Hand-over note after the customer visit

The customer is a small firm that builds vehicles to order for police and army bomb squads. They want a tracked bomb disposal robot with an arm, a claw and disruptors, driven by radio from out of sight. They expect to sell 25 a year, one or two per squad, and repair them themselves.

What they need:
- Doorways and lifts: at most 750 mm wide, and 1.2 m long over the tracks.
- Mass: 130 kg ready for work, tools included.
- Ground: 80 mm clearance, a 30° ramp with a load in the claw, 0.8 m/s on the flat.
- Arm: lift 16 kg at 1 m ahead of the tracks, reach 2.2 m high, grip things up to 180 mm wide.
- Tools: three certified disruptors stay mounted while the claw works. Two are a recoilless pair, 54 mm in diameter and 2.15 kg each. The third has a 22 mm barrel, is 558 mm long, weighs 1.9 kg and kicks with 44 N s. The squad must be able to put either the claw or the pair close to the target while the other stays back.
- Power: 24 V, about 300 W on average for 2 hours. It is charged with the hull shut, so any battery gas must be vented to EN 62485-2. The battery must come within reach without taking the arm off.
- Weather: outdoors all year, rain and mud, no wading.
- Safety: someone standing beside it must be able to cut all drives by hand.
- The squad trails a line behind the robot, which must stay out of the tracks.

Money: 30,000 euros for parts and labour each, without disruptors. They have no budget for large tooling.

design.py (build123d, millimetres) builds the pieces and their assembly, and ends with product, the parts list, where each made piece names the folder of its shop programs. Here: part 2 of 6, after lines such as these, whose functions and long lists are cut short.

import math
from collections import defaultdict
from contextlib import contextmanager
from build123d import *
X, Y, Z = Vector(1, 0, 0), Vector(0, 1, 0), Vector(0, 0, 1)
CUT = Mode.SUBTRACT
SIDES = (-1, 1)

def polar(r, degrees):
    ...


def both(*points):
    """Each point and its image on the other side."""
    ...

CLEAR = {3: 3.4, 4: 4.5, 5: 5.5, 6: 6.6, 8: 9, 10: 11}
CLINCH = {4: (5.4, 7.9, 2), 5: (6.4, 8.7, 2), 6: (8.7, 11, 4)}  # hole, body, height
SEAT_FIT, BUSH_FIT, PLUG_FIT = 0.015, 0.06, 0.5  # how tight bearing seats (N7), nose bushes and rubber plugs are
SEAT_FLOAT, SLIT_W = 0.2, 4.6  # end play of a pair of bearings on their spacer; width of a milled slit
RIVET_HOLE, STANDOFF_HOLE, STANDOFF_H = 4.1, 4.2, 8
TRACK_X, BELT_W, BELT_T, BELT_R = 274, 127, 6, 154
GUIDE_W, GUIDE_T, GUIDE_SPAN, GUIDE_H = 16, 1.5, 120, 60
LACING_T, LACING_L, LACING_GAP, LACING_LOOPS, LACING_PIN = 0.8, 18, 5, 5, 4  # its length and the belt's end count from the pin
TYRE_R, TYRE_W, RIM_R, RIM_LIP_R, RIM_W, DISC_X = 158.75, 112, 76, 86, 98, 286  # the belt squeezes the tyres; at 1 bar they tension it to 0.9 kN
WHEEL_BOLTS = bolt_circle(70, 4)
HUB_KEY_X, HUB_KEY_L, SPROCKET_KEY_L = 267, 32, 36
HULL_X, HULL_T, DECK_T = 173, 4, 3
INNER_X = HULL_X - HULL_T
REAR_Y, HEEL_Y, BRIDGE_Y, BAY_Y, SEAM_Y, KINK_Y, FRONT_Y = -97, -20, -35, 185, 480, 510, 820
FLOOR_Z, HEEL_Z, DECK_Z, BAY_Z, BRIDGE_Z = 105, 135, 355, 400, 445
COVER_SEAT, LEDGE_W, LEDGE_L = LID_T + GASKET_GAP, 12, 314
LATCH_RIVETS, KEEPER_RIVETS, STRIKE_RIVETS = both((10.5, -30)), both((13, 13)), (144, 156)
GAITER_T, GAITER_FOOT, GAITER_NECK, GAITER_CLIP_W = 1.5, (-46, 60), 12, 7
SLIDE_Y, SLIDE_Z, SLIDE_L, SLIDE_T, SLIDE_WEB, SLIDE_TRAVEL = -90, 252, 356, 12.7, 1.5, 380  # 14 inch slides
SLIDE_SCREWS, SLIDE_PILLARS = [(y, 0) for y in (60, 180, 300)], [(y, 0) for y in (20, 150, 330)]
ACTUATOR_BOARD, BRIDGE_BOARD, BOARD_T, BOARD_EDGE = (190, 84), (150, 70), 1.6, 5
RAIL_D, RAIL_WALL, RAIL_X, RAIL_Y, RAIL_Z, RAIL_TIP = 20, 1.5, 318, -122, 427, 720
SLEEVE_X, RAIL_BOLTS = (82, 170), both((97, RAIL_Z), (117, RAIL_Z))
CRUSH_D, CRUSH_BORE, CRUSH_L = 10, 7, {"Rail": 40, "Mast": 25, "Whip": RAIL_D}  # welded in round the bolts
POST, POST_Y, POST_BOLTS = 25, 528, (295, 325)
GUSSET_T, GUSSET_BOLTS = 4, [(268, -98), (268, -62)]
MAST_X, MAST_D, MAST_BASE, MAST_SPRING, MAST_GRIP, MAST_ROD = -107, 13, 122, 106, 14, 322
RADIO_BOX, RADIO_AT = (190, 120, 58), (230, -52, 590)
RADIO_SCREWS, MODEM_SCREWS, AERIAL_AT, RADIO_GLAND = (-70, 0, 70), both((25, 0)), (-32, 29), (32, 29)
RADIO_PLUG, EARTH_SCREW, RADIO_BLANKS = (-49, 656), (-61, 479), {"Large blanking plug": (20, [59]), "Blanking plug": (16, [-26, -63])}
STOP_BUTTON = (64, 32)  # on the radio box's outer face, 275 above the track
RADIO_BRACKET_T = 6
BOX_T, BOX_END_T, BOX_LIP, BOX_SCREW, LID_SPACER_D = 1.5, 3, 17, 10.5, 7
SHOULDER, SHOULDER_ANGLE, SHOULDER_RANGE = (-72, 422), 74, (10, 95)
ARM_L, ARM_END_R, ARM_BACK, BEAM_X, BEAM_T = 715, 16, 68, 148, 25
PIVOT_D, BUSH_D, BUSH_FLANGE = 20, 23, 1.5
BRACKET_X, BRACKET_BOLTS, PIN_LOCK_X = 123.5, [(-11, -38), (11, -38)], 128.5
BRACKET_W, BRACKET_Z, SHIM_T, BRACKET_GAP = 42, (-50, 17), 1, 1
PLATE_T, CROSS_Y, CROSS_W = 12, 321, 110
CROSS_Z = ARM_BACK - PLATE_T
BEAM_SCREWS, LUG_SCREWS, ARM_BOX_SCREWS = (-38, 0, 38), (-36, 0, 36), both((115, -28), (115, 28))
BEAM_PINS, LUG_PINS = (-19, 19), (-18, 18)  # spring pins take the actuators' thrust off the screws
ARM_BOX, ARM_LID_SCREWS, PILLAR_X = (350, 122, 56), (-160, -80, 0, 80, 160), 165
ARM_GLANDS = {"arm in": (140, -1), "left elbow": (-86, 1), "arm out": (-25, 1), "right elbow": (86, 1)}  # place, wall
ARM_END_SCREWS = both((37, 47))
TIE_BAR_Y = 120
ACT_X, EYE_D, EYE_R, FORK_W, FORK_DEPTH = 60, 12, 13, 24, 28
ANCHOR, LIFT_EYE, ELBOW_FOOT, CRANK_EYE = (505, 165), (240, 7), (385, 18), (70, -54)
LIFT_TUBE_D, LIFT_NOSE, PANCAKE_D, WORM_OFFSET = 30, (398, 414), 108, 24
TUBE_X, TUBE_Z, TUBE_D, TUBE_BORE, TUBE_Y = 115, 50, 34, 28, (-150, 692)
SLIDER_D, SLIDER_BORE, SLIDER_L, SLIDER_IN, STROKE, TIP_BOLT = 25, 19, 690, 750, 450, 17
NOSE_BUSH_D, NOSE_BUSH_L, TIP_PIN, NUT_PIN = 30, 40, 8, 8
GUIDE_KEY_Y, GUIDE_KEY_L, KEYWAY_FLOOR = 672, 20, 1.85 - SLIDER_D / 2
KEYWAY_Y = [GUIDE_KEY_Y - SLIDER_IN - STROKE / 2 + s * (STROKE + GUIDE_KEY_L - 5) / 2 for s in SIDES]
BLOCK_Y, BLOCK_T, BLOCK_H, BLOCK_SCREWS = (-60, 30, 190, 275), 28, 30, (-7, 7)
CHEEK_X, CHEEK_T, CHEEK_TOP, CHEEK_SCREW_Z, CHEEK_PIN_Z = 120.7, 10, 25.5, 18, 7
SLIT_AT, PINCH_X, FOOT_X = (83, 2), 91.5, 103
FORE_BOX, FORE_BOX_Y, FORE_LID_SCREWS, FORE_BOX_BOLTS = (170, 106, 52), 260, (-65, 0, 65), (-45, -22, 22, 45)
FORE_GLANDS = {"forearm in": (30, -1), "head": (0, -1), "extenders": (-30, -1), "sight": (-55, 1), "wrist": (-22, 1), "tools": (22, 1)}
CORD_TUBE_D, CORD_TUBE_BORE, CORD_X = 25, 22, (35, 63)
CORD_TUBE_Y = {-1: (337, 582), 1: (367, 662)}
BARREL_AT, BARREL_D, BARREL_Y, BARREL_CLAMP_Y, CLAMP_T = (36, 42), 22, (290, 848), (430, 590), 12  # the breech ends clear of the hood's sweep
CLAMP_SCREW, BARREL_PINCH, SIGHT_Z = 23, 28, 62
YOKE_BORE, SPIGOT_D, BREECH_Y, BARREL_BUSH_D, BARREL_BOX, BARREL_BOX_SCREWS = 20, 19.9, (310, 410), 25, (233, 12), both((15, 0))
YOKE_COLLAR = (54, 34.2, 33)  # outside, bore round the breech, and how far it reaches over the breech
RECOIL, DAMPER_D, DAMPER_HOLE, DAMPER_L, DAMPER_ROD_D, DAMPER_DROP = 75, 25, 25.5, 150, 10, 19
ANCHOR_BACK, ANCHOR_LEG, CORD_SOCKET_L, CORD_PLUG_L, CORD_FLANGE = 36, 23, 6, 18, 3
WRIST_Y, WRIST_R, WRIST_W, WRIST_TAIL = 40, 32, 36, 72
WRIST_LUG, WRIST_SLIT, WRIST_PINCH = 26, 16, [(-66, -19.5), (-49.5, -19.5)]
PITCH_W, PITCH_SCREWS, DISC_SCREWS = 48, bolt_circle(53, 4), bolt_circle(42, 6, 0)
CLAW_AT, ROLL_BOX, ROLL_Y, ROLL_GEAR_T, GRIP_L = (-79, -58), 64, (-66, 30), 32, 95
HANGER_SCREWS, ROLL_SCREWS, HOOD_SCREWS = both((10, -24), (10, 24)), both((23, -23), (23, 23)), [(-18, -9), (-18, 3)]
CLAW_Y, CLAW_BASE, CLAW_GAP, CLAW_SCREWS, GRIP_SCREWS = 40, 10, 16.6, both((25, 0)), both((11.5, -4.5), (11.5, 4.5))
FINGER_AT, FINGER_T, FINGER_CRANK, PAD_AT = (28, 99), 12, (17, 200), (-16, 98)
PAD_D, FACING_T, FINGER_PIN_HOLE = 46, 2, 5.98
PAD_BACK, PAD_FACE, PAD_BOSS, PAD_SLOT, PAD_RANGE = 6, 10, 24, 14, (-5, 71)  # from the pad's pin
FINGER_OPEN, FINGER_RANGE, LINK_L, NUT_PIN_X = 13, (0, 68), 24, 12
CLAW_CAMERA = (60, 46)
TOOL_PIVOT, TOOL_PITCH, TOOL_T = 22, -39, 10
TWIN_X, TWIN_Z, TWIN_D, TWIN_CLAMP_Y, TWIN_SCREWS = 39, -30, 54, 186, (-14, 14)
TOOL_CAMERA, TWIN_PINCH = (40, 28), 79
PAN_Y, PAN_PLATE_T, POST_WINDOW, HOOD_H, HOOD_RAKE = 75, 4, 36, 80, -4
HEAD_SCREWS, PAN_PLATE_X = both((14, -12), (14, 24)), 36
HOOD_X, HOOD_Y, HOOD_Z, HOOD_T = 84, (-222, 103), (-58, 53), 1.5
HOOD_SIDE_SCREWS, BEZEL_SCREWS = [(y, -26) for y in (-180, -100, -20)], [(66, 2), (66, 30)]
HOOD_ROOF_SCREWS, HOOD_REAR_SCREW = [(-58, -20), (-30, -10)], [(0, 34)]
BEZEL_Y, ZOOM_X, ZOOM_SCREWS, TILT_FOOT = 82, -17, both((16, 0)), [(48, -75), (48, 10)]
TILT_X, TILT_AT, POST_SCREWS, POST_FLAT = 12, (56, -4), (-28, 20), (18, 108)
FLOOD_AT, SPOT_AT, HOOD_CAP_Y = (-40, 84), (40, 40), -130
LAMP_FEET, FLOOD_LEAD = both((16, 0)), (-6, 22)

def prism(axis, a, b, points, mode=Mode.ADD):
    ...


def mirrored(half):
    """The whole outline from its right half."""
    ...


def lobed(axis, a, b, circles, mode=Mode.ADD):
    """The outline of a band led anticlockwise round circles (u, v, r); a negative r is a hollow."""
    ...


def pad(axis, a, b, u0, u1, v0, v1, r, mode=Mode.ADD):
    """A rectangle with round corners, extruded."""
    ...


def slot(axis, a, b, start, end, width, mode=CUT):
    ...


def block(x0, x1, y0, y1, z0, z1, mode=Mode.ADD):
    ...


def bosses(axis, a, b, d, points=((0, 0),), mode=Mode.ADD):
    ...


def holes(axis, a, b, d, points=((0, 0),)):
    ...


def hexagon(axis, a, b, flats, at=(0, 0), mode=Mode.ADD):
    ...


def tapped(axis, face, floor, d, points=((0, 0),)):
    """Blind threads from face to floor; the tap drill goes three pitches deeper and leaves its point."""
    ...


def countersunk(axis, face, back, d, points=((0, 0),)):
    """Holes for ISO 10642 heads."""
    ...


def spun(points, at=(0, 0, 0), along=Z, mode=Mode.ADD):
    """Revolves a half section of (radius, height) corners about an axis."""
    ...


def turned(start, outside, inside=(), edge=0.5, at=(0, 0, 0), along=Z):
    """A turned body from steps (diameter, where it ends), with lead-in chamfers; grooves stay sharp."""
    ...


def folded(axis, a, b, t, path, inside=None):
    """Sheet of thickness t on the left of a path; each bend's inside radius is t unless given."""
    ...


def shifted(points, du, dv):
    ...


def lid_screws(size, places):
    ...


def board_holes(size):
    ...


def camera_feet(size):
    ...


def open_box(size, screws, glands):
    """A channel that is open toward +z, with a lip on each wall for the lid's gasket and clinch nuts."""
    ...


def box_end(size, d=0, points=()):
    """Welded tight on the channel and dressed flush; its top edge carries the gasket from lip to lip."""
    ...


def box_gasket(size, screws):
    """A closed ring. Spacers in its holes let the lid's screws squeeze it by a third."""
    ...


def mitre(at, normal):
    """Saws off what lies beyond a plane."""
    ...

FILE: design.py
def make_side_rail():
    with BuildPart() as rail:
        bosses("y", -20, RAIL_TIP - RAIL_Y, RAIL_D)
        holes("y", -20, RAIL_TIP - RAIL_Y, RAIL_D - 2 * RAIL_WALL)
        mitre((0, 0, 0), (-1, -1, 0))
    return rail.part


def make_rail_sleeve():
    front = REAR_Y - RAIL_Y
    with BuildPart() as sleeve:
        pad("x", *SLEEVE_X, front - 40, front, -12.5, 12.5, 5)
        pad("x", *SLEEVE_X, front - 37.5, front - 2.5, -RAIL_D / 2, RAIL_D / 2, 2.5, CUT)
        holes("y", -40, 40, CRUSH_D + 0.1, [(x, 0) for x, _ in RAIL_BOLTS if x > 0])
        holes("z", -20, 20, CRUSH_D + 0.1, [(-MAST_X, 0)])
    return sleeve.part


def crush_tube(use):
    with BuildPart() as tube:
        bosses("z", 0, CRUSH_L[use], CRUSH_D)
        holes("z", 0, CRUSH_L[use], CRUSH_BORE)
    return tube.part


def make_rail_crush_tube():
    return crush_tube("Rail")


def make_mast_crush_tube():
    return crush_tube("Mast")


def make_whip_crush_tube():
    return crush_tube("Whip")


def make_rail_post():
    low = POST_BOLTS[0] - 15 - RAIL_Z
    with BuildPart() as post:
        pad("z", low, POST, -POST / 2, POST / 2, -POST / 2, POST / 2, 4)
        pad("z", low, POST, 2 - POST / 2, POST / 2 - 2, 2 - POST / 2, POST / 2 - 2, 2, CUT)
        mitre((0, 0, 0), (1, 0, 1))
        for wall, d in ((-POST, CLEAR[6]), (POST, 11)):  # the screws' heads pass the outer wall
            holes("x", 0, wall, d, [(0, z - RAIL_Z) for z in POST_BOLTS])
    return post.part


OUTRIGGER_L = RAIL_X - HULL_X - POST / 2


def make_rail_outrigger():
    with BuildPart() as arm:
        pad("x", -POST, OUTRIGGER_L - 4, -POST / 2, POST / 2, -POST / 2, POST / 2, 4)
        pad("x", -POST, OUTRIGGER_L, 2 - POST / 2, POST / 2 - 2, 2 - POST / 2, POST / 2 - 2, 2, CUT)
        mitre((0, 0, 0), (-1, 0, -1))
        holes("y", -POST, POST, RAIL_D, [(OUTRIGGER_L, 0)])  # coped to the side rail
    return arm.part


def make_rail_gusset():
    x, y = RAIL_X - RAIL_D / 2, RAIL_Y + RAIL_D / 2
    with BuildPart() as gusset:
        prism("z", -GUSSET_T / 2, GUSSET_T / 2, [(x - 78, y), (x - 8, y), (x, y + 8), (x, y + 64), (x - 52, y + 64, 8), (x - 78, y + 30, 8)])
        holes("z", -GUSSET_T, GUSSET_T, CLEAR[5], GUSSET_BOLTS)
    return gusset.part


def make_mast_base():
    with BuildPart() as base:
        turned(0, [(26, MAST_BASE), (MAST_D, MAST_BASE + MAST_GRIP)])
        tapped("z", 0, 18, 6)
    return base.part


def make_mast_rod():
    with BuildPart() as rod:
        bosses("z", 0, MAST_ROD, MAST_D)
        holes("y", -10, 10, 5.5, [(0, MAST_ROD - 10)])
    return rod.part


def make_radio_box():
    """Its x points up the robot, its open side to the bracket."""
    with BuildPart() as box:
        open_box(RADIO_BOX, RADIO_SCREWS, {})
        holes("z", 0, BOX_T, CLEAR[4], MODEM_SCREWS)
        holes("z", 0, BOX_T, 22.3, [STOP_BUTTON])
        for d, places in RADIO_BLANKS.values():
            holes("y", -RADIO_BOX[1] / 2, BOX_T - RADIO_BOX[1] / 2, d, [(x, RADIO_BOX[2] / 2) for x in places])
    return box.part


def make_radio_box_end():
    """The aerial stands in the upper end; turned round, the lower one takes the gland."""
    return box_end(RADIO_BOX, 16.3, [AERIAL_AT])


def make_radio_box_gasket():
    return box_gasket(RADIO_BOX, RADIO_SCREWS)


def make_radio_bracket():
    """It is also the box's lid. A blow of 200 N on the stop button stresses its bend to 100 MPa."""
    x, y, z = RADIO_AT
    foot, t = RAIL_Z + GUSSET_T / 2, RADIO_BRACKET_T
    with BuildPart() as bracket:
        folded("y", y - 56, y + 16, t, [(x - t, z), (x - t, foot), (x + 62, foot)], inside=9)
        pad("x", x - t, x, y - RADIO_BOX[1] / 2, y + RADIO_BOX[1] / 2, foot + 22, z + RADIO_BOX[0] / 2, 3)
        holes("x", x - t, x, CLEAR[4], [(y + v, z + u) for u, v in lid_screws(RADIO_BOX, RADIO_SCREWS)])
        holes("z", foot, foot + t, CLEAR[5], GUSSET_BOLTS)
        holes("x", x - t, x, 20.3, [RADIO_PLUG])
        holes("x", x - t, x, 4, [EARTH_SCREW])
    return bracket.part


# Lower arm

FORK_X = (BEAM_X - BEAM_T / 2 - BUSH_FLANGE - 0.4, BEAM_X + BEAM_T / 2 + BUSH_FLANGE + 0.4)


def make_shoulder_bracket():
    (low, top), face = BRACKET_Z, INNER_X - SHIM_T
    with BuildPart() as bracket:
        prism("y", -BRACKET_W / 2, BRACKET_W / 2, [(BRACKET_X, low + 18), (BRACKET_X + 18, low), (face, low), (face, top), (FORK_X[1], top), (FORK_X[1], -23, 6),
                                                   (FORK_X[0], -23, 6), (FORK_X[0], top), (BRACKET_X, top)])
        holes("x", BRACKET_X, face, PIVOT_D)
        tapped("x", face, face - 18, 10, BRACKET_BOLTS)
        holes("z", 0, top, 5, [(PIN_LOCK_X, 0)])
    return bracket.part


def make_shoulder_shim():
    """Picked from 0 to 2 thick to suit the welded hull. The brackets are tightened on one ground bar through both bores."""
    with BuildPart() as shim:
        pad("x", -SHIM_T / 2, SHIM_T / 2, -BRACKET_W / 2, BRACKET_W / 2, *BRACKET_Z, 1)
        holes("x", -SHIM_T, SHIM_T, PIVOT_D + 0.6)
        holes("x", -SHIM_T, SHIM_T, CLEAR[10], BRACKET_BOLTS)
    return shim.part


def make_shoulder_pin():
    with BuildPart() as pin:
        turned(BRACKET_X, [(PIVOT_D - 0.04, HULL_X), (26, HULL_X + 5)])
    return pin.part


def make_lower_beam():
    y0, y1, half = CROSS_Y - CROSS_W / 2, CROSS_Y + CROSS_W / 2, BEAM_T / 2
    with BuildPart() as beam:
        lobed("x", -half, half, [(0, 0, ARM_END_R), (ARM_L, 0, ARM_END_R), (y1 + 16, ARM_BACK - 1, 0), (y0 - 16, ARM_BACK - 1, 0)])
        pad("x", -half, half, y0 - 7, y1 + 7, CROSS_Z, 2 * ARM_BACK, 6, CUT)
        prism("x", -half, half, [(140, 9, 6), (258, 9, 6), (258, 40, 6), (140, 21, 6)], CUT)
        pad("x", -half, half, 284, 358, 9, 31, 6, CUT)
        prism("x", -half, half, [(384, 9, 6), (535, 9, 6), (535, 21, 6), (384, 42, 6)], CUT)
        holes("x", -half, half, BUSH_D, [(0, 0), (ARM_L, 0)])
        holes("x", -half, half, CLEAR[6], [(TIE_BAR_Y, 0)])
        tapped("z", CROSS_Z, CROSS_Z - 15, 8, [(0, CROSS_Y + y) for y in BEAM_SCREWS])
        holes("z", CROSS_Z, CROSS_Z - 15, 6, [(0, CROSS_Y + y) for y in BEAM_PINS])
    return beam.part


def make_tie_bar():
    half = BEAM_X - BEAM_T / 2
    with BuildPart() as bar:
        bosses("x", -half, half, 16)
        for s in SIDES:
            tapped("x", s * half, s * (half - 13), 6)
    return bar.part


CROSS_SCREWS = both(*[(BEAM_X, y) for y in BEAM_SCREWS]), both(*[(ACT_X, y) for y in LUG_SCREWS])
CROSS_PINS = both(*[(BEAM_X, y) for y in BEAM_PINS]), both(*[(ACT_X, y) for y in LUG_PINS])


def make_cross_plate():
    half = BEAM_X + BEAM_T / 2
    with BuildPart() as plate:
        pad("z", 0, PLATE_T, -half, half, -CROSS_W / 2, CROSS_W / 2, 2)
        countersunk("z", PLATE_T, 0, 8, CROSS_SCREWS[0])
        countersunk("z", PLATE_T, 0, 6, CROSS_SCREWS[1])
        holes("z", 0, PLATE_T, 6, CROSS_PINS[0] + CROSS_PINS[1])
        holes("z", 0, PLATE_T, 5, ARM_BOX_SCREWS)
    return plate.part


def make_actuator_lug():
    """One eye for a lift actuator's rod, one for an elbow actuator's foot."""
    with BuildPart() as lug:
        lobed("x", -PLATE_T / 2, PLATE_T / 2, [(*LIFT_EYE, EYE_R), (300, -28, -40), (*ELBOW_FOOT, EYE_R), (CROSS_Y + 50, CROSS_Z, 0), (CROSS_Y - 54, CROSS_Z, 0)])
        holes("x", -PLATE_T, PLATE_T, EYE_D, [LIFT_EYE, ELBOW_FOOT])
        tapped("z", CROSS_Z, CROSS_Z - 15, 6, [(0, CROSS_Y + y) for y in LUG_SCREWS])
        holes("z", CROSS_Z, CROSS_Z - 15, 6, [(0, CROSS_Y + y) for y in LUG_PINS])
    return lug.part


def make_arm_box():
    with BuildPart() as box:
        open_box(ARM_BOX, ARM_LID_SCREWS, ARM_GLANDS)
        holes("z", 0, BOX_T, CLEAR[5], ARM_BOX_SCREWS)
        holes("z", 0, BOX_T, CLEAR[4], both((PILLAR_X, 0)))
        holes("z", 0, BOX_T, STANDOFF_HOLE, board_holes(ACTUATOR_BOARD))
    return box.part


def make_arm_box_end():
    return box_end(ARM_BOX, CLINCH[4][0], ARM_END_SCREWS)


def make_arm_box_gasket():
    return box_gasket(ARM_BOX, ARM_LID_SCREWS)


def box_lid(size, screws):
    with BuildPart() as lid:
        pad("z", 0, 2, -size[0] / 2, size[0] / 2, -size[1] / 2, size[1] / 2, 2)
        holes("z", 0, 2, CLEAR[4] + 0.3, screws)
    return lid.part


ARM_LID_HOLES = lid_screws(ARM_BOX, ARM_LID_SCREWS) + both((PILLAR_X, 0))


def make_arm_box_lid():
    return box_lid(ARM_BOX, ARM_LID_HOLES)


ELBOW_HALF = BEAM_X + BEAM_T / 2 + BUSH_FLANGE + 0.3


def make_elbow_shaft():
    with BuildPart() as shaft:
        turned(-ELBOW_HALF, [(PIVOT_D, ELBOW_HALF)])  # ground bar, h8
        for s in SIDES:
            tapped("z", s * ELBOW_HALF, s * (ELBOW_HALF - 16), 8)
    return shaft.part


# Forearm

BLOCK_SLITS = list(zip(both(SLIT_AT, SLIT_AT), both((FOOT_X, SLIT_AT[1]), (SLIT_AT[0], TUBE_D / 2 + 7))))


def make_cross_block(ear=False):
    """A screw of its own draws each tube's slit shut; the cheeks are screwed and pinned to the solid feet."""
    half, ring, top, (x, z) = BLOCK_T / 2, TUBE_D / 2 + 4, BLOCK_H / 2, SLIT_AT
    damper = (TUBE_X + BARREL_AT[0], BARREL_AT[1] - DAMPER_DROP)
    outline = mirrored([(FOOT_X - 8, -top - 8, -8), (FOOT_X, -TUBE_Z, 0), (CHEEK_X, -TUBE_Z, 0), (CHEEK_X + 6, CHEEK_TOP - TUBE_Z, -6),
                        (TUBE_X, 0, ring), (x - 6, ring, 0), (x - 15, top + 6, -6)])
    with BuildPart() as bar:
        if ear:
            lobed("y", -half, half, outline[:4] + [(*damper, 19), (TUBE_X - 4, ring + 8, -8)] + outline[5:])
            holes("y", -half, half, DAMPER_HOLE, [damper])
        else:
            lobed("y", -half, half, outline)
        holes("y", -half, half, TUBE_D, both((TUBE_X, 0)))
        for ends in BLOCK_SLITS:
            slot("y", -half, half, *ends, SLIT_W)
        for s in SIDES:
            holes("x", s * FOOT_X, s * CHEEK_X, 6, [(y, CHEEK_SCREW_Z - TUBE_Z) for y in BLOCK_SCREWS] + [(0, CHEEK_PIN_Z - TUBE_Z)])
        holes("z", z, ring, CLEAR[6], both((PINCH_X, 0)))
        holes("z", -top, z, 6, both((PINCH_X, 0)))
        holes("z", -top, top, CLEAR[6], both(*[(ACT_X, y) for y in BLOCK_SCREWS]))
        holes("z", -top, top, CLEAR[5], [(x, 0) for x in FORE_BOX_BOLTS])
    return bar.part


def make_damper_block():
    """The third cross block has an ear for the recoil damper; its pin and the crank's spur take the 8 kN into the forearm."""
    return make_cross_block(ear=True)


def make_forearm_cheek():
    with BuildPart() as cheek:
        prism("x", -CHEEK_T / 2, CHEEK_T / 2, [(-78, -1, 3), (-14, -19, 16), (14, -19, 16), (90, -1, 40), (292, -1, 3), (292, CHEEK_TOP, 3), (-78, CHEEK_TOP, 3)])
        holes("x", -CHEEK_T, CHEEK_T, PIVOT_D + 0.03)
        holes("x", -CHEEK_T, CHEEK_T, CLEAR[6], CHEEK_SCREWS)
        holes("x", -CHEEK_T, CHEEK_T, 6, CHEEK_PINS)
        holes("x", -CHEEK_T, CHEEK_T, 4, shifted(BARREL_BOX_SCREWS, *BARREL_BOX))
        holes("z", -20, 0, 5)  # a set screw makes the shaft turn in its bushes
    return cheek.part


CHEEK_SCREWS, CHEEK_PINS = [(y + k, CHEEK_SCREW_Z) for y in BLOCK_Y for k in BLOCK_SCREWS], [(y, CHEEK_PIN_Z) for y in BLOCK_Y]
CRANK_SCREWS = [y + k for y in BLOCK_Y[1:3] for k in BLOCK_SCREWS]
BLOCK_LOW, BLOCK_TOP = TUBE_Z - BLOCK_H / 2, TUBE_Z + BLOCK_H / 2


def make_elbow_crank():
    """Two spurs stand between the cross blocks and take the actuator's thrust off the screws."""
    rear, front = BLOCK_Y[1] - BLOCK_T / 2, BLOCK_Y[2] + BLOCK_T / 2
    with BuildPart() as crank:
        lobed("x", -PLATE_T / 2, PLATE_T / 2, [(rear + 8, 12, 8), (*CRANK_EYE, EYE_R), (front - 8, 16, 8), (front, BLOCK_LOW, 0), (rear, BLOCK_LOW, 0)])
        prism("x", -PLATE_T, PLATE_T, [(42, 18, 6), (74, -30, 6), (170, 18, 6)], CUT)
        for face, way in ((rear + BLOCK_T, 1), (front - BLOCK_T, -1)):
            block(-PLATE_T / 2, PLATE_T / 2, face + way * 0.05, face + way * 12, BLOCK_LOW, BLOCK_LOW + 8)
        holes("x", -PLATE_T, PLATE_T, EYE_D, [CRANK_EYE])
        tapped("z", BLOCK_LOW, BLOCK_LOW - 17, 6, [(0, y) for y in CRANK_SCREWS])
    return crank.part


def make_outer_tube():
    with BuildPart() as tube:
        bosses("y", *TUBE_Y, TUBE_D)
        holes("y", *TUBE_Y, TUBE_BORE)
        holes("y", TUBE_Y[1] - NOSE_BUSH_L - 11, TUBE_Y[1], NOSE_BUSH_D)  # reamed
        spun([(0, -0.5), (NOSE_BUSH_D / 2, -0.5), (NOSE_BUSH_D / 2 + 0.5, 0), (0, 0)], (0, TUBE_Y[1], 0), Y, CUT)
        holes("x", 0, TUBE_D, CLEAR[6], [(TUBE_Y[0] + 12, 0)])  # the gearbox's locking screw
    return tube.part


def make_sliding_tube():
    """Ground to h6 after its keyway is cut, whose ends are the hard stops. y = 0 is its tip."""
    with BuildPart() as tube:
        bosses("y", -SLIDER_L, 0, SLIDER_D)
        holes("y", -SLIDER_L, 0, SLIDER_BORE)
        holes("y", -SLIDER_L, 18 - SLIDER_L, 20)  # M20 x 1 for the lead nut
        holes("z", 0, SLIDER_D, 3, [(0, NUT_PIN - SLIDER_L)])
        holes("z", -SLIDER_D, SLIDER_D, CLEAR[6], [(0, -TIP_BOLT)])
        holes("x", -SLIDER_D, SLIDER_D, 6, [(-TIP_PIN, 0)])
        slot("z", -SLIDER_D, KEYWAY_FLOOR, *[(0, y) for y in KEYWAY_Y], 5.1)
    return tube.part


def make_claw_tube():
    """The right sliding tube carries the payload, and is of steel."""
    return make_sliding_tube()


def make_nose_bush():
    """z = 0 is the outer tube's end. A puller grips the groove in the flange."""
    key = GUIDE_KEY_Y - TUBE_Y[1]
    with BuildPart() as bush:
        turned(-NOSE_BUSH_L, [(NOSE_BUSH_D + BUSH_FIT, 0), (TUBE_D, 3), (NOSE_BUSH_D, 4.5), (TUBE_D, 8)], [(SLIDER_D + 0.18, 8)], edge=0.3)
        slot("y", 0, TUBE_D, (0, key - GUIDE_KEY_L / 2 + 2.5), (0, key + GUIDE_KEY_L / 2 - 2.5), 5)
    return bush.part


def make_forearm_box():
    with BuildPart() as box:
        open_box(FORE_BOX, FORE_LID_SCREWS, FORE_GLANDS)
        holes("z", 0, BOX_T, CLINCH[5][0], [(x, BLOCK_Y[3] - FORE_BOX_Y) for x in FORE_BOX_BOLTS])
        holes("z", 0, BOX_T, STANDOFF_HOLE, board_holes(BRIDGE_BOARD))
    return box.part


def make_forearm_box_end():
    return box_end(FORE_BOX)


def make_forearm_box_gasket():
    return box_gasket(FORE_BOX, FORE_LID_SCREWS)


def make_forearm_box_lid():
    return box_lid(FORE_BOX, lid_screws(FORE_BOX, FORE_LID_SCREWS))


def cord_tube(s):
    with BuildPart() as tube:
        bosses("y", *CORD_TUBE_Y[s], CORD_TUBE_D)
        holes("y", *CORD_TUBE_Y[s], CORD_TUBE_BORE)
    return tube.part


def make_cord_tube_left():
    return cord_tube(-1)


def make_cord_tube_right():
    return cord_tube(1)


def cord_clamp(count):
    """One slit runs through all bores, and one screw at its end draws them shut."""
    last, half = CORD_X[count - 1], CLAMP_T / 2
    with BuildPart() as clamp:
        lobed("y", -half, half, [(0, 0, TUBE_D / 2 + 5), (last, 0, CORD_TUBE_D / 2 + 5)])
        block(last, last + CLAMP_SCREW + 6, -half, half, -9, 9)
        holes("y", -half, half, TUBE_D)
        holes("y", -half, half, CORD_TUBE_D, [(x, 0) for x in CORD_X[:count]])
        block(0, last + 40, -half, half, -1.5, 1.5, CUT)
        holes("z", 0, 9, CLEAR[4], [(last + CLAMP_SCREW, 0)])
        holes("z", -9, 0, 4, [(last + CLAMP_SCREW, 0)])
    return clamp.part


def make_single_cord_clamp():
    return cord_clamp(1)


def make_double_cord_clamp():
    return cord_clamp(2)


def barrel_clamp(seat):
    """A slit ring for the outer tube, and an eye for the bush in which the barrel recoils freely; the front clamp has a seat for the sight camera."""
    (x, z), half = BARREL_AT, CLAMP_T / 2
    with BuildPart() as clamp:
        lobed("y", -half, half, [(0, 0, TUBE_D / 2 + 5), (x, z, BARREL_D / 2 + 6)])
        block(0, BARREL_PINCH + 7, -half, half, -9, 16)
        if seat:
            block(x - 40, x + 40, -half, half, z + 12, SIGHT_Z)
            holes("z", z + 12, SIGHT_Z, 4, [(x + v, 0) for _, v in camera_feet(54)])
        holes("y", -half, half, TUBE_D)
        holes("y", -half, half, BARREL_BUSH_D, [BARREL_AT])
        block(0, BARREL_PINCH + 10, -half, half, -1.5, 1.5, CUT)
        holes("z", -9, 0, CLEAR[6], [(BARREL_PINCH, 0)])
        tapped("z", 0, 13, 6, [(BARREL_PINCH, 0)])
    return clamp.part


def make_barrel_clamp():
    return barrel_clamp(seat=False)


def make_sight_clamp():
    return barrel_clamp(seat=True)


def make_recoil_yoke():
    """The breech's shoulder pushes it back, right beside the damper's rod. Its weight of 0.53 kg takes a fifth off the recoil's energy. A set screw keeps the barrel from turning."""
    outside, bore, length = YOKE_COLLAR
    with BuildPart() as yoke:
        turned(-CLAMP_T, [(outside, length)], [(YOKE_BORE, 0), (bore, length)], along=Y)
        tapped("y", -CLAMP_T, 0, 8, [(0, -DAMPER_DROP)])
        holes("z", 0, outside / 2, 5, [(0, -CLAMP_T / 2)])
    return yoke.part


# Wrist and claw

WRIST_SLITS = [[(0, -WRIST_TAIL - 3), (0, -WRIST_Y - SLIT_W / 2)], both((WRIST_W / 2 + 3, -WRIST_Y - SLIT_W / 2))]


def make_wrist_housing():
    """Seats for two 6004 bearings, and a slit socket that two screws pinch on the claw tube; a spring pin clocks it."""
    half = WRIST_W / 2
    with BuildPart() as housing:
        lobed("x", -half, half, [(-WRIST_TAIL, -WRIST_LUG, 0), (-24, -WRIST_LUG - 10, -10), (0, 0, WRIST_R), (-34, half + 10, -10), (-WRIST_TAIL, half, 0)])
        holes("x", -half, half, 36)
        for s in SIDES:
            holes("x", s * (half - 12 - SEAT_FLOAT / 2), s * half, 42 - SEAT_FIT)
        holes("y", -WRIST_TAIL, -WRIST_Y, SLIDER_D + 0.02)
        holes("z", -WRIST_LUG, half, CLEAR[6], [(0, -WRIST_Y - TIP_BOLT)])
        holes("x", -half, half, 6, [(-WRIST_Y - TIP_PIN, 0)])
        for ends in WRIST_SLITS:
            slot("z", -WRIST_R, WRIST_SLIT - WRIST_LUG, *ends, SLIT_W)
        holes("x", 0, half, CLEAR[5], WRIST_PINCH)
        holes("x", -half, 0, 5, WRIST_PINCH)
        tapped("x", half, half - 14, 5, PITCH_SCREWS)
    return housing.part


def make_wrist_spacer():
    """Between the inner rings, so that the shaft's screw doesn't load the balls."""
    with BuildPart() as sleeve:
        turned(12 - WRIST_W / 2, [(25, WRIST_W / 2 - 12)], [(20.1, WRIST_W / 2 - 12)], edge=0.3)
    return sleeve.part


def make_wrist_shaft():
    half, hanger, end = WRIST_W / 2, CLAW_AT[0] + ROLL_BOX / 2 + 8, WRIST_W / 2 + PITCH_W
    with BuildPart() as shaft:
        turned(hanger - 4, [(15.9, hanger), (58, hanger + 8), (25, -half), (20, half - 0.5), (14.96, end)])
        block(-10, 10, 6, 10, half + 2, end, CUT)  # the flat that the gearmotor drives
        holes("z", hanger, hanger + 8, 5, [(v, u) for u, v in DISC_SCREWS])
        tapped("z", end, end - 16, 6)
    return shaft.part


def make_claw_hanger():
    low = CLAW_AT[1] - ROLL_BOX / 2
    with BuildPart() as hanger:
        lobed("x", 0, 8, [(-18, low + 6, 6), (18, low + 6, 6), (0, 0, 31)])
        holes("x", 0, 8, 16.1)
        holes("x", 0, 8, CLEAR[5], DISC_SCREWS + shifted(HANGER_SCREWS, 0, CLAW_AT[1]))
    return hanger.part


def make_roll_housing():
    """Seats for two 6808 bearings."""
    half, (rear, front) = ROLL_BOX / 2, ROLL_Y
    with BuildPart() as housing:
        pad("y", rear, front, -half, half, -half, half, 3)
        holes("y", rear, front, 48)
        for s, face in zip(SIDES, ROLL_Y):
            holes("y", face - s * (7 + SEAT_FLOAT / 2), face, 52 - SEAT_FIT)
        tapped("x", half, half - 10, 5, HANGER_SCREWS)
        tapped("y", rear, rear + 10, 4, ROLL_SCREWS)
        tapped("z", half, half - 7, 4, HOOD_SCREWS)
    return housing.part


def make_roll_spacer():
    """Between the inner rings, so that the spindle's nut doesn't load the balls."""
    with BuildPart() as sleeve:
        turned(ROLL_Y[0] + 7, [(43.8, ROLL_Y[1] - 7)], [(40.1, ROLL_Y[1] - 7)], edge=0.3)
    return sleeve.part


SPINDLE_NECK = ROLL_Y[0] - ROLL_GEAR_T


def make_roll_spindle():
    """The grip motor lies in its bore, and the motor's wires leave along the axis."""
    (rear, front), neck, floor = ROLL_Y, SPINDLE_NECK, CLAW_Y - GRIP_L - 6
    with BuildPart() as spindle:
        turned(neck - 15, [(12, neck - 2), (10.4, neck), (14.96, rear + 0.5), (40, front), (43, front + 2), (60, CLAW_Y)])
        holes("z", neck - 15, floor, 6.5)
        holes("z", floor, CLAW_Y, 33)
        block(-10, 10, 6.2, 10, neck - 1, rear - 2, CUT)
        holes("z", front + 2, CLAW_Y, 5, CLAW_SCREWS)
    return spindle.part


def nut_place(opening):
    """Where the grip nut stands along the claw when the fingers are open by that angle."""
    x, y = polar(FINGER_CRANK[0], FINGER_CRANK[1] - opening)
    return FINGER_AT[1] + y - math.sqrt(LINK_L ** 2 - (FINGER_AT[0] + x - NUT_PIN_X) ** 2)


GRIP_STOP = (0, nut_place(FINGER_RANGE[1]) + 9)  # a dowel that ends the nut's opening stroke


def make_claw_body():
    root, end, gap = CLAW_Y + CLAW_BASE, FINGER_AT[1] + 15, CLAW_GAP / 2
    with BuildPart() as body:
        prism("z", -18, 18, mirrored([(32, CLAW_Y), (37, root + 14), (37, end, 10)]))
        block(-40, 40, root, end, -gap, gap, CUT)
        holes("y", CLAW_Y, root, 12.2)
        holes("y", CLAW_Y, root, CLEAR[5], CLAW_SCREWS)
        holes("y", CLAW_Y, root, CLEAR[3], GRIP_SCREWS)
        holes("z", -18, 18, FINGER_PIN_HOLE, both(FINGER_AT) + [GRIP_STOP])
    return body.part


def make_claw_finger():
    """The right finger, shut, about its pivot. Its nose and the inside of its hook end the pad's swivel."""
    half, crank = FINGER_T / 2, polar(*FINGER_CRANK)
    nose, throat = (shifted([polar(r, 180 + turn + s * math.degrees(math.acos(PAD_BACK / r)))], *PAD_AT)[0] for s, r, turn in zip(SIDES, (10, 29), PAD_RANGE))
    with BuildPart() as finger:
        lobed("z", -half, half, [(*crank, 5.5), (0, 0, 9), (13, 88, 8), (nose[0] + 6, nose[1] + 1, 0), (*nose, 0), (*PAD_AT, PAD_BACK - 0.5), (*throat, 0), (-7, 42, 0), (-11, 10, 0)])
        holes("z", -half, half, 6.03)
        holes("z", -half, half, 5, [crank])
        holes("z", -half, half, 5.03, [PAD_AT])
    return finger.part


def make_finger_link():
    with BuildPart() as link:
        slot("z", -1, 1, (0, 0), (LINK_L, 0), 10, Mode.ADD)
        holes("z", -1, 1, 5.03, [(0, 0), (LINK_L, 0)])
    return link.part


def make_grip_nut():
    with BuildPart() as nut:
        prism("z", -FINGER_T / 2, FINGER_T / 2, mirrored([(7, -16, 1), (7, -6, 3.5), (18, -6, 3), (18, 6, 3)]))
        holes("y", -16, 6, 8)
        holes("z", -FINGER_T, FINGER_T, 5, both((NUT_PIN_X, 0)))
    return nut.part


def make_finger_pad():
    """Swivels on a pin along x, so that the two pads lie parallel on work of any width."""
    with BuildPart() as disc:
        turned(-PAD_BACK, [(PAD_BOSS, PAD_BACK), (PAD_D, PAD_FACE)])
        block(-PAD_SLOT / 2, PAD_SLOT / 2, -PAD_BOSS, PAD_BOSS, -PAD_BACK, PAD_BACK, CUT)
        holes("x", -PAD_BOSS, PAD_BOSS, 5)
    return disc.part


def make_pad_facing():
    """At 300 N a pad, rubber holds three times the payload by friction."""
    with BuildPart() as sheet:
        bosses("z", 0, FACING_T, PAD_D - 2)
    return sheet.part

def make_claw_camera_bracket():
    (y, z), top = CLAW_CAMERA, ROLL_BOX / 2
    with BuildPart() as bracket:
        folded("x", -25, 25, 2, [(-18, top), (12, top), (26, z - 2), (y + 32, z - 2)])  # it ends behind the sweep of the open fingers
        holes("z", top, top + 2, CLEAR[4], HOOD_SCREWS)
        holes("z", z - 2, z, 4, shifted(camera_feet(40), 0, y))
    return bracket.part


def cord_anchor(count):
    """Lies under the tip bolt's head and holds the cords' front ends beside the sliding tube."""
    s, top = (1, SLIDER_D / 2) if count == 2 else (-1, WRIST_W / 2)
    with BuildPart() as anchor:
        folded("x", s * (CORD_X[0] - 9), s * (CORD_X[count - 1] + 9), 2, [(ANCHOR_LEG - ANCHOR_BACK, top + 2), (-ANCHOR_BACK, top + 2), (-ANCHOR_BACK, -9)])
        block(-s * 10, s * CORD_X[0], 7 - ANCHOR_BACK, ANCHOR_LEG - ANCHOR_BACK, top, top + 2)
        block(-10, 10, 7 - ANCHOR_BACK, 9, top, top + 2)
        holes("z", top, top + 2, CLEAR[6])
        holes("y", -ANCHOR_BACK, 2 - ANCHOR_BACK, 12.2, [(s * x, 0) for x in CORD_X[:count]])
    return anchor.part


def make_cord_anchor_left():
    return cord_anchor(2)


def make_cord_anchor_right():
    return cord_anchor(1)


# Disruptor mount

def make_tool_stem():
    """z = 0 is the sliding tube's tip. A spring pin clocks it, and the tip bolt draws it against the tube's wall."""
    with BuildPart() as stem:
        turned(-40, [(SLIDER_BORE - 0.2, 0), (32, TOOL_PIVOT + 16)])
        block(-20, TOOL_T / 2, -20, 20, 3, 50, CUT)
        holes("x", 0, 20, 10, [(0, TOOL_PIVOT)])
        holes("y", -20, 20, 6, [(0, -TIP_BOLT)])
        holes("x", -20, 20, 6, [(0, -TIP_PIN)])
    return stem.part


def make_tool_plate():
    (y, z), half = TOOL_CAMERA, TOOL_T / 2
    with BuildPart() as plate:
        lobed("x", -half, half, [(0, 0, 15), (66, TWIN_Z - 14, 10), (TWIN_CLAMP_Y, TWIN_Z - 24, 0), (TWIN_CLAMP_Y, TWIN_Z + 24, 0), (y + 64, 18, -20), (y + 33, z, 0), (y - 33, z, 0)])
        holes("x", -half, half, CLEAR[10])
        tapped("y", TWIN_CLAMP_Y, TWIN_CLAMP_Y - 15, 6, [(0, TWIN_Z + k) for k in TWIN_SCREWS])
        tapped("z", z, z - 10, 4, shifted(camera_feet(40), 0, y))
    return plate.part


def make_twin_clamp():
    half = CLAMP_T / 2
    with BuildPart() as clamp:
        slot("y", -half, half, (-TWIN_X, 0), (TWIN_X, 0), TWIN_D + 12, Mode.ADD)
        block(-TWIN_PINCH - 7, TWIN_PINCH + 7, -half, half, -11, 11)
        holes("y", -half, half, TWIN_D, both((TWIN_X, 0)))
        holes("y", -half, half, CLEAR[6], [(0, z) for z in TWIN_SCREWS])
        for s in SIDES:
            block(s * TWIN_X, s * 100, -half, half, -1.5, 1.5, CUT)
        holes("z", 0, 11, CLEAR[5], both((TWIN_PINCH, 0)))
        holes("z", -11, 0, 5, both((TWIN_PINCH, 0)))
    return clamp.part


# Camera head

PAN_PLATE_SCREWS = both(*[(FORE_BOX_BOLTS[2], y) for y in BLOCK_Y[1:3]])


def make_pan_plate():
    with BuildPart() as plate:
        pad("z", 0, PAN_PLATE_T, -PAN_PLATE_X, PAN_PLATE_X, BLOCK_Y[1] - 13, BLOCK_Y[2] + 13, 5)
        holes("z", 0, PAN_PLATE_T, CLEAR[5], PAN_PLATE_SCREWS)
        holes("z", 0, PAN_PLATE_T, 13, [(0, PAN_Y)])
        countersunk("z", PAN_PLATE_T, 0, 4, shifted(HEAD_SCREWS, 0, PAN_Y))
    return plate.part


def make_camera_post():
    """A set screw bears on the pan shaft's flat; the tilt bracket is screwed to the post's own flat."""
    with BuildPart() as post:
        turned(0, [(44, 14), (30, POST_FLAT[1])])
        block(TILT_X, 20, -20, 20, *POST_FLAT, CUT)
        holes("z", 0, POST_WINDOW + 8, 12)
        holes("y", -20, 0, 11, [(0, POST_WINDOW)])  # the head's wires leave the bore here
        holes("y", 0, 25, 5, [(0, 7)])
        tapped("x", TILT_X, TILT_X - 16, 5, shifted([polar(z, 90 + HOOD_RAKE) for z in POST_SCREWS], 0, HOOD_H))
    return post.part


def make_camera_hood():
    (rear, front), (low, top), t = HOOD_Y, HOOD_Z, HOOD_T
    with BuildPart() as hood:
        folded("y", rear + 2 * t, front, t, [(HOOD_X, low), (HOOD_X, top), (-HOOD_X, top), (-HOOD_X, low)])
        folded("x", 2 * t - HOOD_X, HOOD_X - 2 * t, t, [(0, top), (rear, top), (rear, low + 22)])
        block(-HOOD_X, HOOD_X, rear, rear + t, low + 22, top - 3 * t)
        prism("x", -HOOD_X, HOOD_X, [(front, 3), (30, low), (front, low)], CUT)
        prism("x", -HOOD_X, HOOD_X, [(rear, low), (rear + 30, low), (rear + 30, low + 22, 2), (rear, low + 22)], CUT)
        holes("x", -HOOD_X, HOOD_X, CLEAR[4] + 0.3, HOOD_SIDE_SCREWS)
        holes("x", 0, HOOD_X, CLEAR[4] + 0.3, BEZEL_SCREWS)
        holes("z", top - t, top, CLEAR[4], LAMP_SCREWS)
        holes("z", top - t, top, 10, [FLOOD_LEAD, SPOT_AT])
        holes("z", top - t, top, 22, [(0, HOOD_CAP_Y)])
        holes("z", top - t, top, CLINCH[4][0], HOOD_ROOF_SCREWS)
        holes("y", rear, rear + t, CLINCH[4][0], HOOD_REAR_SCREW)
    return hood.part


LAMP_SCREWS = shifted(LAMP_FEET, *FLOOD_AT) + shifted(LAMP_FEET, *SPOT_AT)


def make_camera_tray():
    half, low, t = HOOD_X - HOOD_T, HOOD_Z[0], HOOD_T
    with BuildPart() as tray:
        folded("y", HOOD_Y[0] + 32, 26, t, [(-half, low + 40), (-half, low), (half, low), (half, low + 40)])
        pad("z", low, low + t, -18, 18, -21, 60, 12, CUT)
        holes("x", -half, half, CLINCH[4][0], HOOD_SIDE_SCREWS)
        holes("z", low, low + t, CLEAR[4], TILT_FOOT)
    return tray.part


def make_tilt_bracket():
    low, (y, z) = HOOD_Z[0] + HOOD_T, TILT_AT
    with BuildPart() as bracket:
        folded("y", -85, 22, DECK_T, [(TILT_X, 22), (TILT_X, low), (60, low)])
        pad("x", TILT_X, TILT_X + DECK_T, -14, y + 21, z - 22, POST_SCREWS[1] + 9, 3)
        holes("x", 0, 40, 13, [TILT_AT])
        holes("x", 0, 40, CLEAR[4], TILT_SCREWS)
        holes("x", 0, 40, CLEAR[5], [(0, k) for k in POST_SCREWS])
        holes("z", low, low + DECK_T, CLINCH[4][0], TILT_FOOT)
    return bracket.part


TILT_SCREWS = shifted([(-v, u) for u, v in HEAD_SCREWS], *TILT_AT)


def make_camera_cradle():
    """Holds the zoom camera on the tilt shaft, by a set screw on its flat."""
    with BuildPart() as cradle:
        slot("x", 0, CLAMP_T, *ZOOM_SCREWS, 30, Mode.ADD)
        holes("x", 0, CLAMP_T, 12)
        holes("x", 0, CLAMP_T, CLEAR[4], ZOOM_SCREWS)
        holes("z", -15, 0, 5, [(CLAMP_T / 2, 0)])
    return cradle.part


def make_camera_bezel():
    """Shuts the hood's mouth beside the camera."""
    half = HOOD_X - HOOD_T
    with BuildPart() as bezel:
        folded("z", -14, HOOD_Z[1] - 8, HOOD_T, [(half, BEZEL_Y - 26), (half, BEZEL_Y), (0, BEZEL_Y)])
        holes("x", 0, half, CLINCH[4][0], BEZEL_SCREWS)
    return bezel.part


# Circuit boards

def board(size):
    with BuildPart() as pcb:
        block(-size[0] / 2, size[0] / 2, -size[1] / 2, size[1] / 2, 0, BOARD_T)
        holes("z", 0, BOARD_T, 3.2, board_holes(size))
    return pcb.part


def make_actuator_board():
    return board(ACTUATOR_BOARD)


def make_bridge_board():
    return board(BRIDGE_BOARD)


# Standard parts

CAP_HEAD = {3: (5.5, 2.5), 4: (7, 3), 5: (8.5, 4), 6: (10, 5), 8: (13, 6), 10: (16, 8)}  # head, key
BUTTON_HEAD = {4: (7.6, 2.5), 5: (9.5, 3), 6: (10.5, 4), 8: (14, 5), 10: (17.5, 6)}
HEX_HEAD = {5: (8, 3.5), 6: (10, 4), 8: (13, 5.3), 10: (16, 6.4)}  # flats, height
LOCK_NUT = {5: (8, 4.7, 6.2), 6: (10, 5.2, 7), 16: (24, 14.8, 19.6)}  # flats, hexagon, overall


def shank(d, length):
    return [(0, -length), (d / 2 - 0.5, -length), (d / 2, 0.5 - length)]


def make_cap_screw(d, length):
    head, key = CAP_HEAD[d]
    with BuildPart() as screw:
        spun(shank(d, length) + [(d / 2, 0), (head / 2, 0), (head / 2, 0.9 * d), (0.45 * head, d), (0, d)])
        hexagon("z", 0.45 * d, d, key, mode=CUT)
    return screw.part


def make_button_screw(d, length):
    head, key = BUTTON_HEAD[d]
    with BuildPart() as screw:
        spun(shank(d, length) + [(d / 2, 0), (head / 2, 0), (head / 2, 0.1 * d), (0.4 * head, 0.35 * d), (0.62 * key, 0.55 * d), (0, 0.55 * d)])
        hexagon("z", 0.22 * d, d, key, mode=CUT)
    return screw.part


def make_countersunk_screw(d, length):
    with BuildPart() as screw:
        spun(shank(d, length) + [(d / 2, -0.62 * d), (1.12 * d, 0), (0, 0)])
        hexagon("z", -0.4 * d, 0, BUTTON_HEAD[d][1], mode=CUT)
    return screw.part


def make_hex_bolt(d, length):
    with BuildPart() as bolt:
        spun(shank(d, length) + [(d / 2, 0), (0, 0)])
        hexagon("z", 0, HEX_HEAD[d][1], HEX_HEAD[d][0])
    return bolt.part


def make_set_screw(d, length):
    with BuildPart() as screw:
        spun(shank(d, length) + [(d / 2, 0), (0, 0)])
        hexagon("z", -d / 2, 0, d / 2, mode=CUT)
    return screw.part


def make_lock_nut(d):
    flats, high, overall = LOCK_NUT[d]
    with BuildPart() as nut:
        hexagon("z", 0, high, flats)
        spun([(0, high), (0.47 * flats, high), (0.4 * flats, overall), (0, overall)])
        holes("z", 0, overall, d)
    return nut.part


def make_plain_nut(d, flats, high):
    with BuildPart() as nut:
        hexagon("z", 0, high, flats)
        holes("z", 0, high, d)
    return nut.part


def make_wing_nut():
    with BuildPart() as nut:
        spun([(0, 0), (5, 0), (4, 6.5), (0, 6.5)])
        prism("y", -1, 1, mirrored([(4, 2.3), (9.5, 6), (12.5, 11.5), (8.5, 13), (3, 6.5)]))
        holes("z", 0, 13, 5)
    return nut.part


def make_ring(bore, outside, high):
    """Washers, bearing rings, seals and standoffs."""
    with BuildPart() as ring:
        bosses("z", 0, high, outside)
        holes("z", 0, high, bore)
    return ring.part


def make_clinch_nut(d):
    hole, body, high = CLINCH[d]
    with BuildPart() as nut:
        turned(-0.9, [(hole, 0), (body, high)], [(d, high)], edge=0)
    return nut.part


def make_dowel(d, length):
    with BuildPart() as pin:
        turned(0, [(d, length)])
    return pin.part


def make_spring_pin(d, length):
    """As driven in, with its slit shut."""
    with BuildPart() as pin:
        turned(-length, [(d, 0)], [(0.6 * d, 0)], edge=0.2)
    return pin.part


def make_rivet(grip):
    with BuildPart() as rivet:
        spun([(0, -grip - 2.4), (2.2, -grip - 1.7), (3.5, -grip), (2, -grip), (2, 0), (3.5, 0), (2.2, 1.7), (0, 2.4)])
    return rivet.part


def make_track_rivet():
    """As set: the smooth flat head lies on the guide, toward the tyre, and the tail is rolled over a washer on the belt's outer face."""
    grip = BELT_T + GUIDE_T
    with BuildPart() as rivet:
        spun([(1.8, -grip - 0.8), (4.75, -grip), (2.5, -grip), (2.5, 0), (7.5, 0), (1.8, 1.8)])
    return rivet.part


def make_belt_lacing():
    """One half of the hinge, astride the belt's end; the pin lies along x."""
    r, step = BELT_T / 2 + LACING_T, BELT_W / LACING_LOOPS
    with BuildPart() as half:
        lobed("x", -BELT_W / 2, BELT_W / 2, [(0, 0, r), (LACING_L, -r, 0), (LACING_L, r, 0)])
        block(-BELT_W, BELT_W, LACING_GAP, LACING_L, -BELT_T / 2, BELT_T / 2, CUT)
        holes("x", -BELT_W, BELT_W, LACING_PIN + 0.1)
        with Locations((step / 4, 0, 0)), GridLocations(step, 0, LACING_LOOPS, 1):
            Box(step / 2 + 0.4, 2 * (LACING_GAP - LACING_T), 3 * r, mode=CUT)
    return half.part


def make_lacing_pin():
    with BuildPart() as pin:
        turned(-BELT_W - 3, [(LACING_PIN, -BELT_W - 0.85), (3.2, -BELT_W - 0.2), (LACING_PIN, 0), (8, 2)], edge=0.3)
    return pin.part


def make_key(width, high, length):
    with BuildPart() as key:
        slot("y", 0, high, (0, (width - length) / 2), (0, (length - width) / 2), width, Mode.ADD)
    return key.part


def make_sprocket_key():
    with BuildPart() as key:
        block(-4, 4, 0, 7, 0, SPROCKET_KEY_L)
    return key.part


def make_pivot_bush():
    with BuildPart() as bush:
        turned(-10, [(BUSH_D, 0), (30, BUSH_FLANGE)], [(PIVOT_D + 0.06, BUSH_FLANGE)], edge=0.3)
    return bush.part


def make_clevis_pin():
    with BuildPart() as pin:
        turned(-FORK_W - 5, [(EYE_D - 0.05, -FORK_W - 1.35), (9, -FORK_W - 0.2), (EYE_D - 0.05, 0), (18, 3)])
    return pin.part


def make_e_clip(groove, outside, thick):
    with BuildPart() as clip:
        bosses("z", 0, thick, outside)
        holes("z", 0, thick, groove)
        block(0, outside, -0.42 * groove, 0.42 * groove, 0, thick, CUT)
    return clip.part


def make_gaiter_clip():
    """A band with an ear, as pinched shut on the gaiter's neck."""
    bore = LIFT_TUBE_D + 2 * GAITER_T - PLUG_FIT
    with BuildPart() as clip:
        bosses("z", 0, GAITER_CLIP_W, bore + 1.2)
        pad("z", 0, GAITER_CLIP_W, -4, 4, bore / 2 - 1, bore / 2 + 3.5, 1)
        holes("z", 0, GAITER_CLIP_W, bore)
        block(-3.4, 3.4, bore / 2 + 0.6, bore / 2 + 2.9, 0, GAITER_CLIP_W, CUT)
    return clip.part


def make_cable_gland(seal=7):
    with BuildPart() as gland:
        turned(-8, [(16, 6), (19, 19)], edge=1)
        hexagon("z", 0, 3.5, 20)
        hexagon("z", 7, 14, 20)
        holes("z", -8, 8, 11)
        holes("z", 8, 19, seal)
    return gland.part


def make_battery_vent():
    """Lets the hydrogen of charging out, or fresh air in; its louvres face down, out of the rain."""
    with BuildPart() as vent:
        turned(-10, [(20, 0), (30, 18)], edge=1)
        holes("z", -10, 3, 16)
        holes("z", 3, 16, 26)
        for z in (3, 8, 13):
            block(-15, 0, -10, 10, z, z + 3, CUT)
    return vent.part


def make_tie_mount():
    with BuildPart() as mount:
        pad("z", 0, 1.5, -9.5, 9.5, -9.5, 9.5, 2)
        block(-3, 3, -5, 5, 1.5, 4.5)
        block(-3, 3, -2.5, 2.5, 1.5, 3, CUT)
    return mount.part


def make_latch():
    """Over-centre latch; it pulls toward -y on what stands in its bail."""
    with BuildPart() as latch:
        pad("z", 0, 1.5, -15, 15, -38, -22, 4)
        prism("x", -6, 6, [(-46, 1.5), (-10, 1.5), (-10, 11, 3), (-26, 11, 8), (-46, 5)])
        pad("z", 6.8, 9.3, -9, 9, -22, 16.5, 3)
        block(-6.5, 6.5, -9, 14, 0, 12, CUT)
        holes("z", 0, 1.5, RIVET_HOLE, LATCH_RIVETS)
    return latch.part


def make_latch_keeper():
    with BuildPart() as keeper:
        pad("z", 0, 1.5, -18, 18, 7, 19, 4)
        prism("x", -6.3, 6.3, [(8, 1.5), (14, 1.5), (14, 7), (11, 7, 1)])
        holes("z", 0, 1.5, RIVET_HOLE, KEEPER_RIVETS)
    return keeper.part


def make_rubber_mount():
    with BuildPart() as mount:
        turned(-6, [(4, 0), (15, 10)], edge=0)
        holes("z", 3, 10, 4)
    return mount.part


def make_plug_cap(hole, head, depth, bore=0):
    with BuildPart() as cap:
        spun([(bore / 2, -depth), (hole / 2, -depth), (hole / 2, 0), (head / 2, 0), (head / 2, 3, 2.5), (bore / 2, 3)])
    return cap.part


def make_bracket_seal():
    """The bead of sealant between a shoulder bracket and the hull."""
    half, start, top = BRACKET_W / 2 + BRACKET_GAP, BRACKET_X - BRACKET_GAP, BAY_Z - COVER_SEAT - SHOULDER[1]
    with BuildPart() as bead:
        block(start, start + DECK_T, -half, half, top, BRIDGE_Z - SHOULDER[1])
        block(start, INNER_X, -half, half, top - DECK_T, top)
        block(start, INNER_X, -BRACKET_W / 2, BRACKET_W / 2, *BRACKET_Z, CUT)
    return bead.part


def make_slide_member(k):
    """Inner, middle and outer member, each captive in the next."""
    web = SLIDE_T - SLIDE_WEB
    section = ([(0, 12), (3.4, 12), (3.4, 16.4), (6.4, 16.4), (6.4, 9), (3.4, 9)],
               [(6.5, 16.5), (3.3, 16.5), (3.3, 13.5), (1.7, 13.5), (1.7, 20.4), (4.6, 20.4), (4.6, 23.4), (web - 0.1, 23.4), (web - 0.1, 20.4), (8, 20.4)],
               [(web, 23.5), (4.5, 23.5), (4.5, 20.5), (3, 20.5), (3, 25), (SLIDE_T, 25)])[k]
    lugs, end = [(6.4, 8, 11), (8, SLIDE_T - 0.2, -13)], SLIDE_L - 6
    with BuildPart() as member:
        prism("y", 0, SLIDE_L, section + [(x, -z) for x, z in reversed(section)])
        if k > 0:
            x0, x1, z = lugs[k - 1]
            block(x0, x1 + 0.2, end - 8 - SLIDE_TRAVEL / 2, end, z - 1.7, z + 1.7, CUT)
        if k < 2:
            x0, x1, z = lugs[k]
            block(x0, x1, end - 8, end, z - 1.5, z + 1.5)
        holes("x", 0, SLIDE_T, CLEAR[5] if k == 2 else 11, SLIDE_PILLARS)
        if k == 0:
            holes("x", 0, SLIDE_T, 4, SLIDE_SCREWS)
    return member.part


# Bought wheels and drives

def make_rim():
    half, disc = RIM_W / 2, DISC_X - TRACK_X
    with BuildPart() as rim:
        spun([(20, disc), (62, disc), (RIM_R - 2, -10), (RIM_R - 2, -half, 5), (RIM_LIP_R, -half), (RIM_LIP_R, 2 - half), (RIM_R, 2 - half, 3), (RIM_R, half - 2, 3),
              (RIM_LIP_R, half - 2), (RIM_LIP_R, half), (RIM_R - 2, half, 5), (RIM_R - 3, 28, 6), (60, disc + 3, 8), (20, disc + 3)])
        holes("z", disc, disc + 3, CLEAR[8], WHEEL_BOLTS)
    return rim.part


def make_tyre_valve():
    with BuildPart() as valve:
        turned(0, [(10, 8), (7, 20), (8.5, 28)])
    return valve.part


def make_tyre():
    half, bead, lugs = TYRE_W / 2, RIM_W / 2 - 2, 14
    with BuildPart() as tyre:
        wall = [(RIM_R, bead - 3), (RIM_R + 3, bead), (RIM_LIP_R + 1, bead), (104, half, 30), (138, half, 20), (TYRE_R, half - 10, 8)]
        spun(wall + [(p[0], -p[1], *p[2:]) for p in reversed(wall)])
        with Locations(*[Rot(0, 0, (k + (s > 0) / 2) * 360 / lugs) * Pos(TYRE_R, 0, s * 36) * Rot(s * 28, 0, 0) for k in range(lugs) for s in SIDES]):
            Box(20, 34, 62, mode=CUT)
    return tyre.part
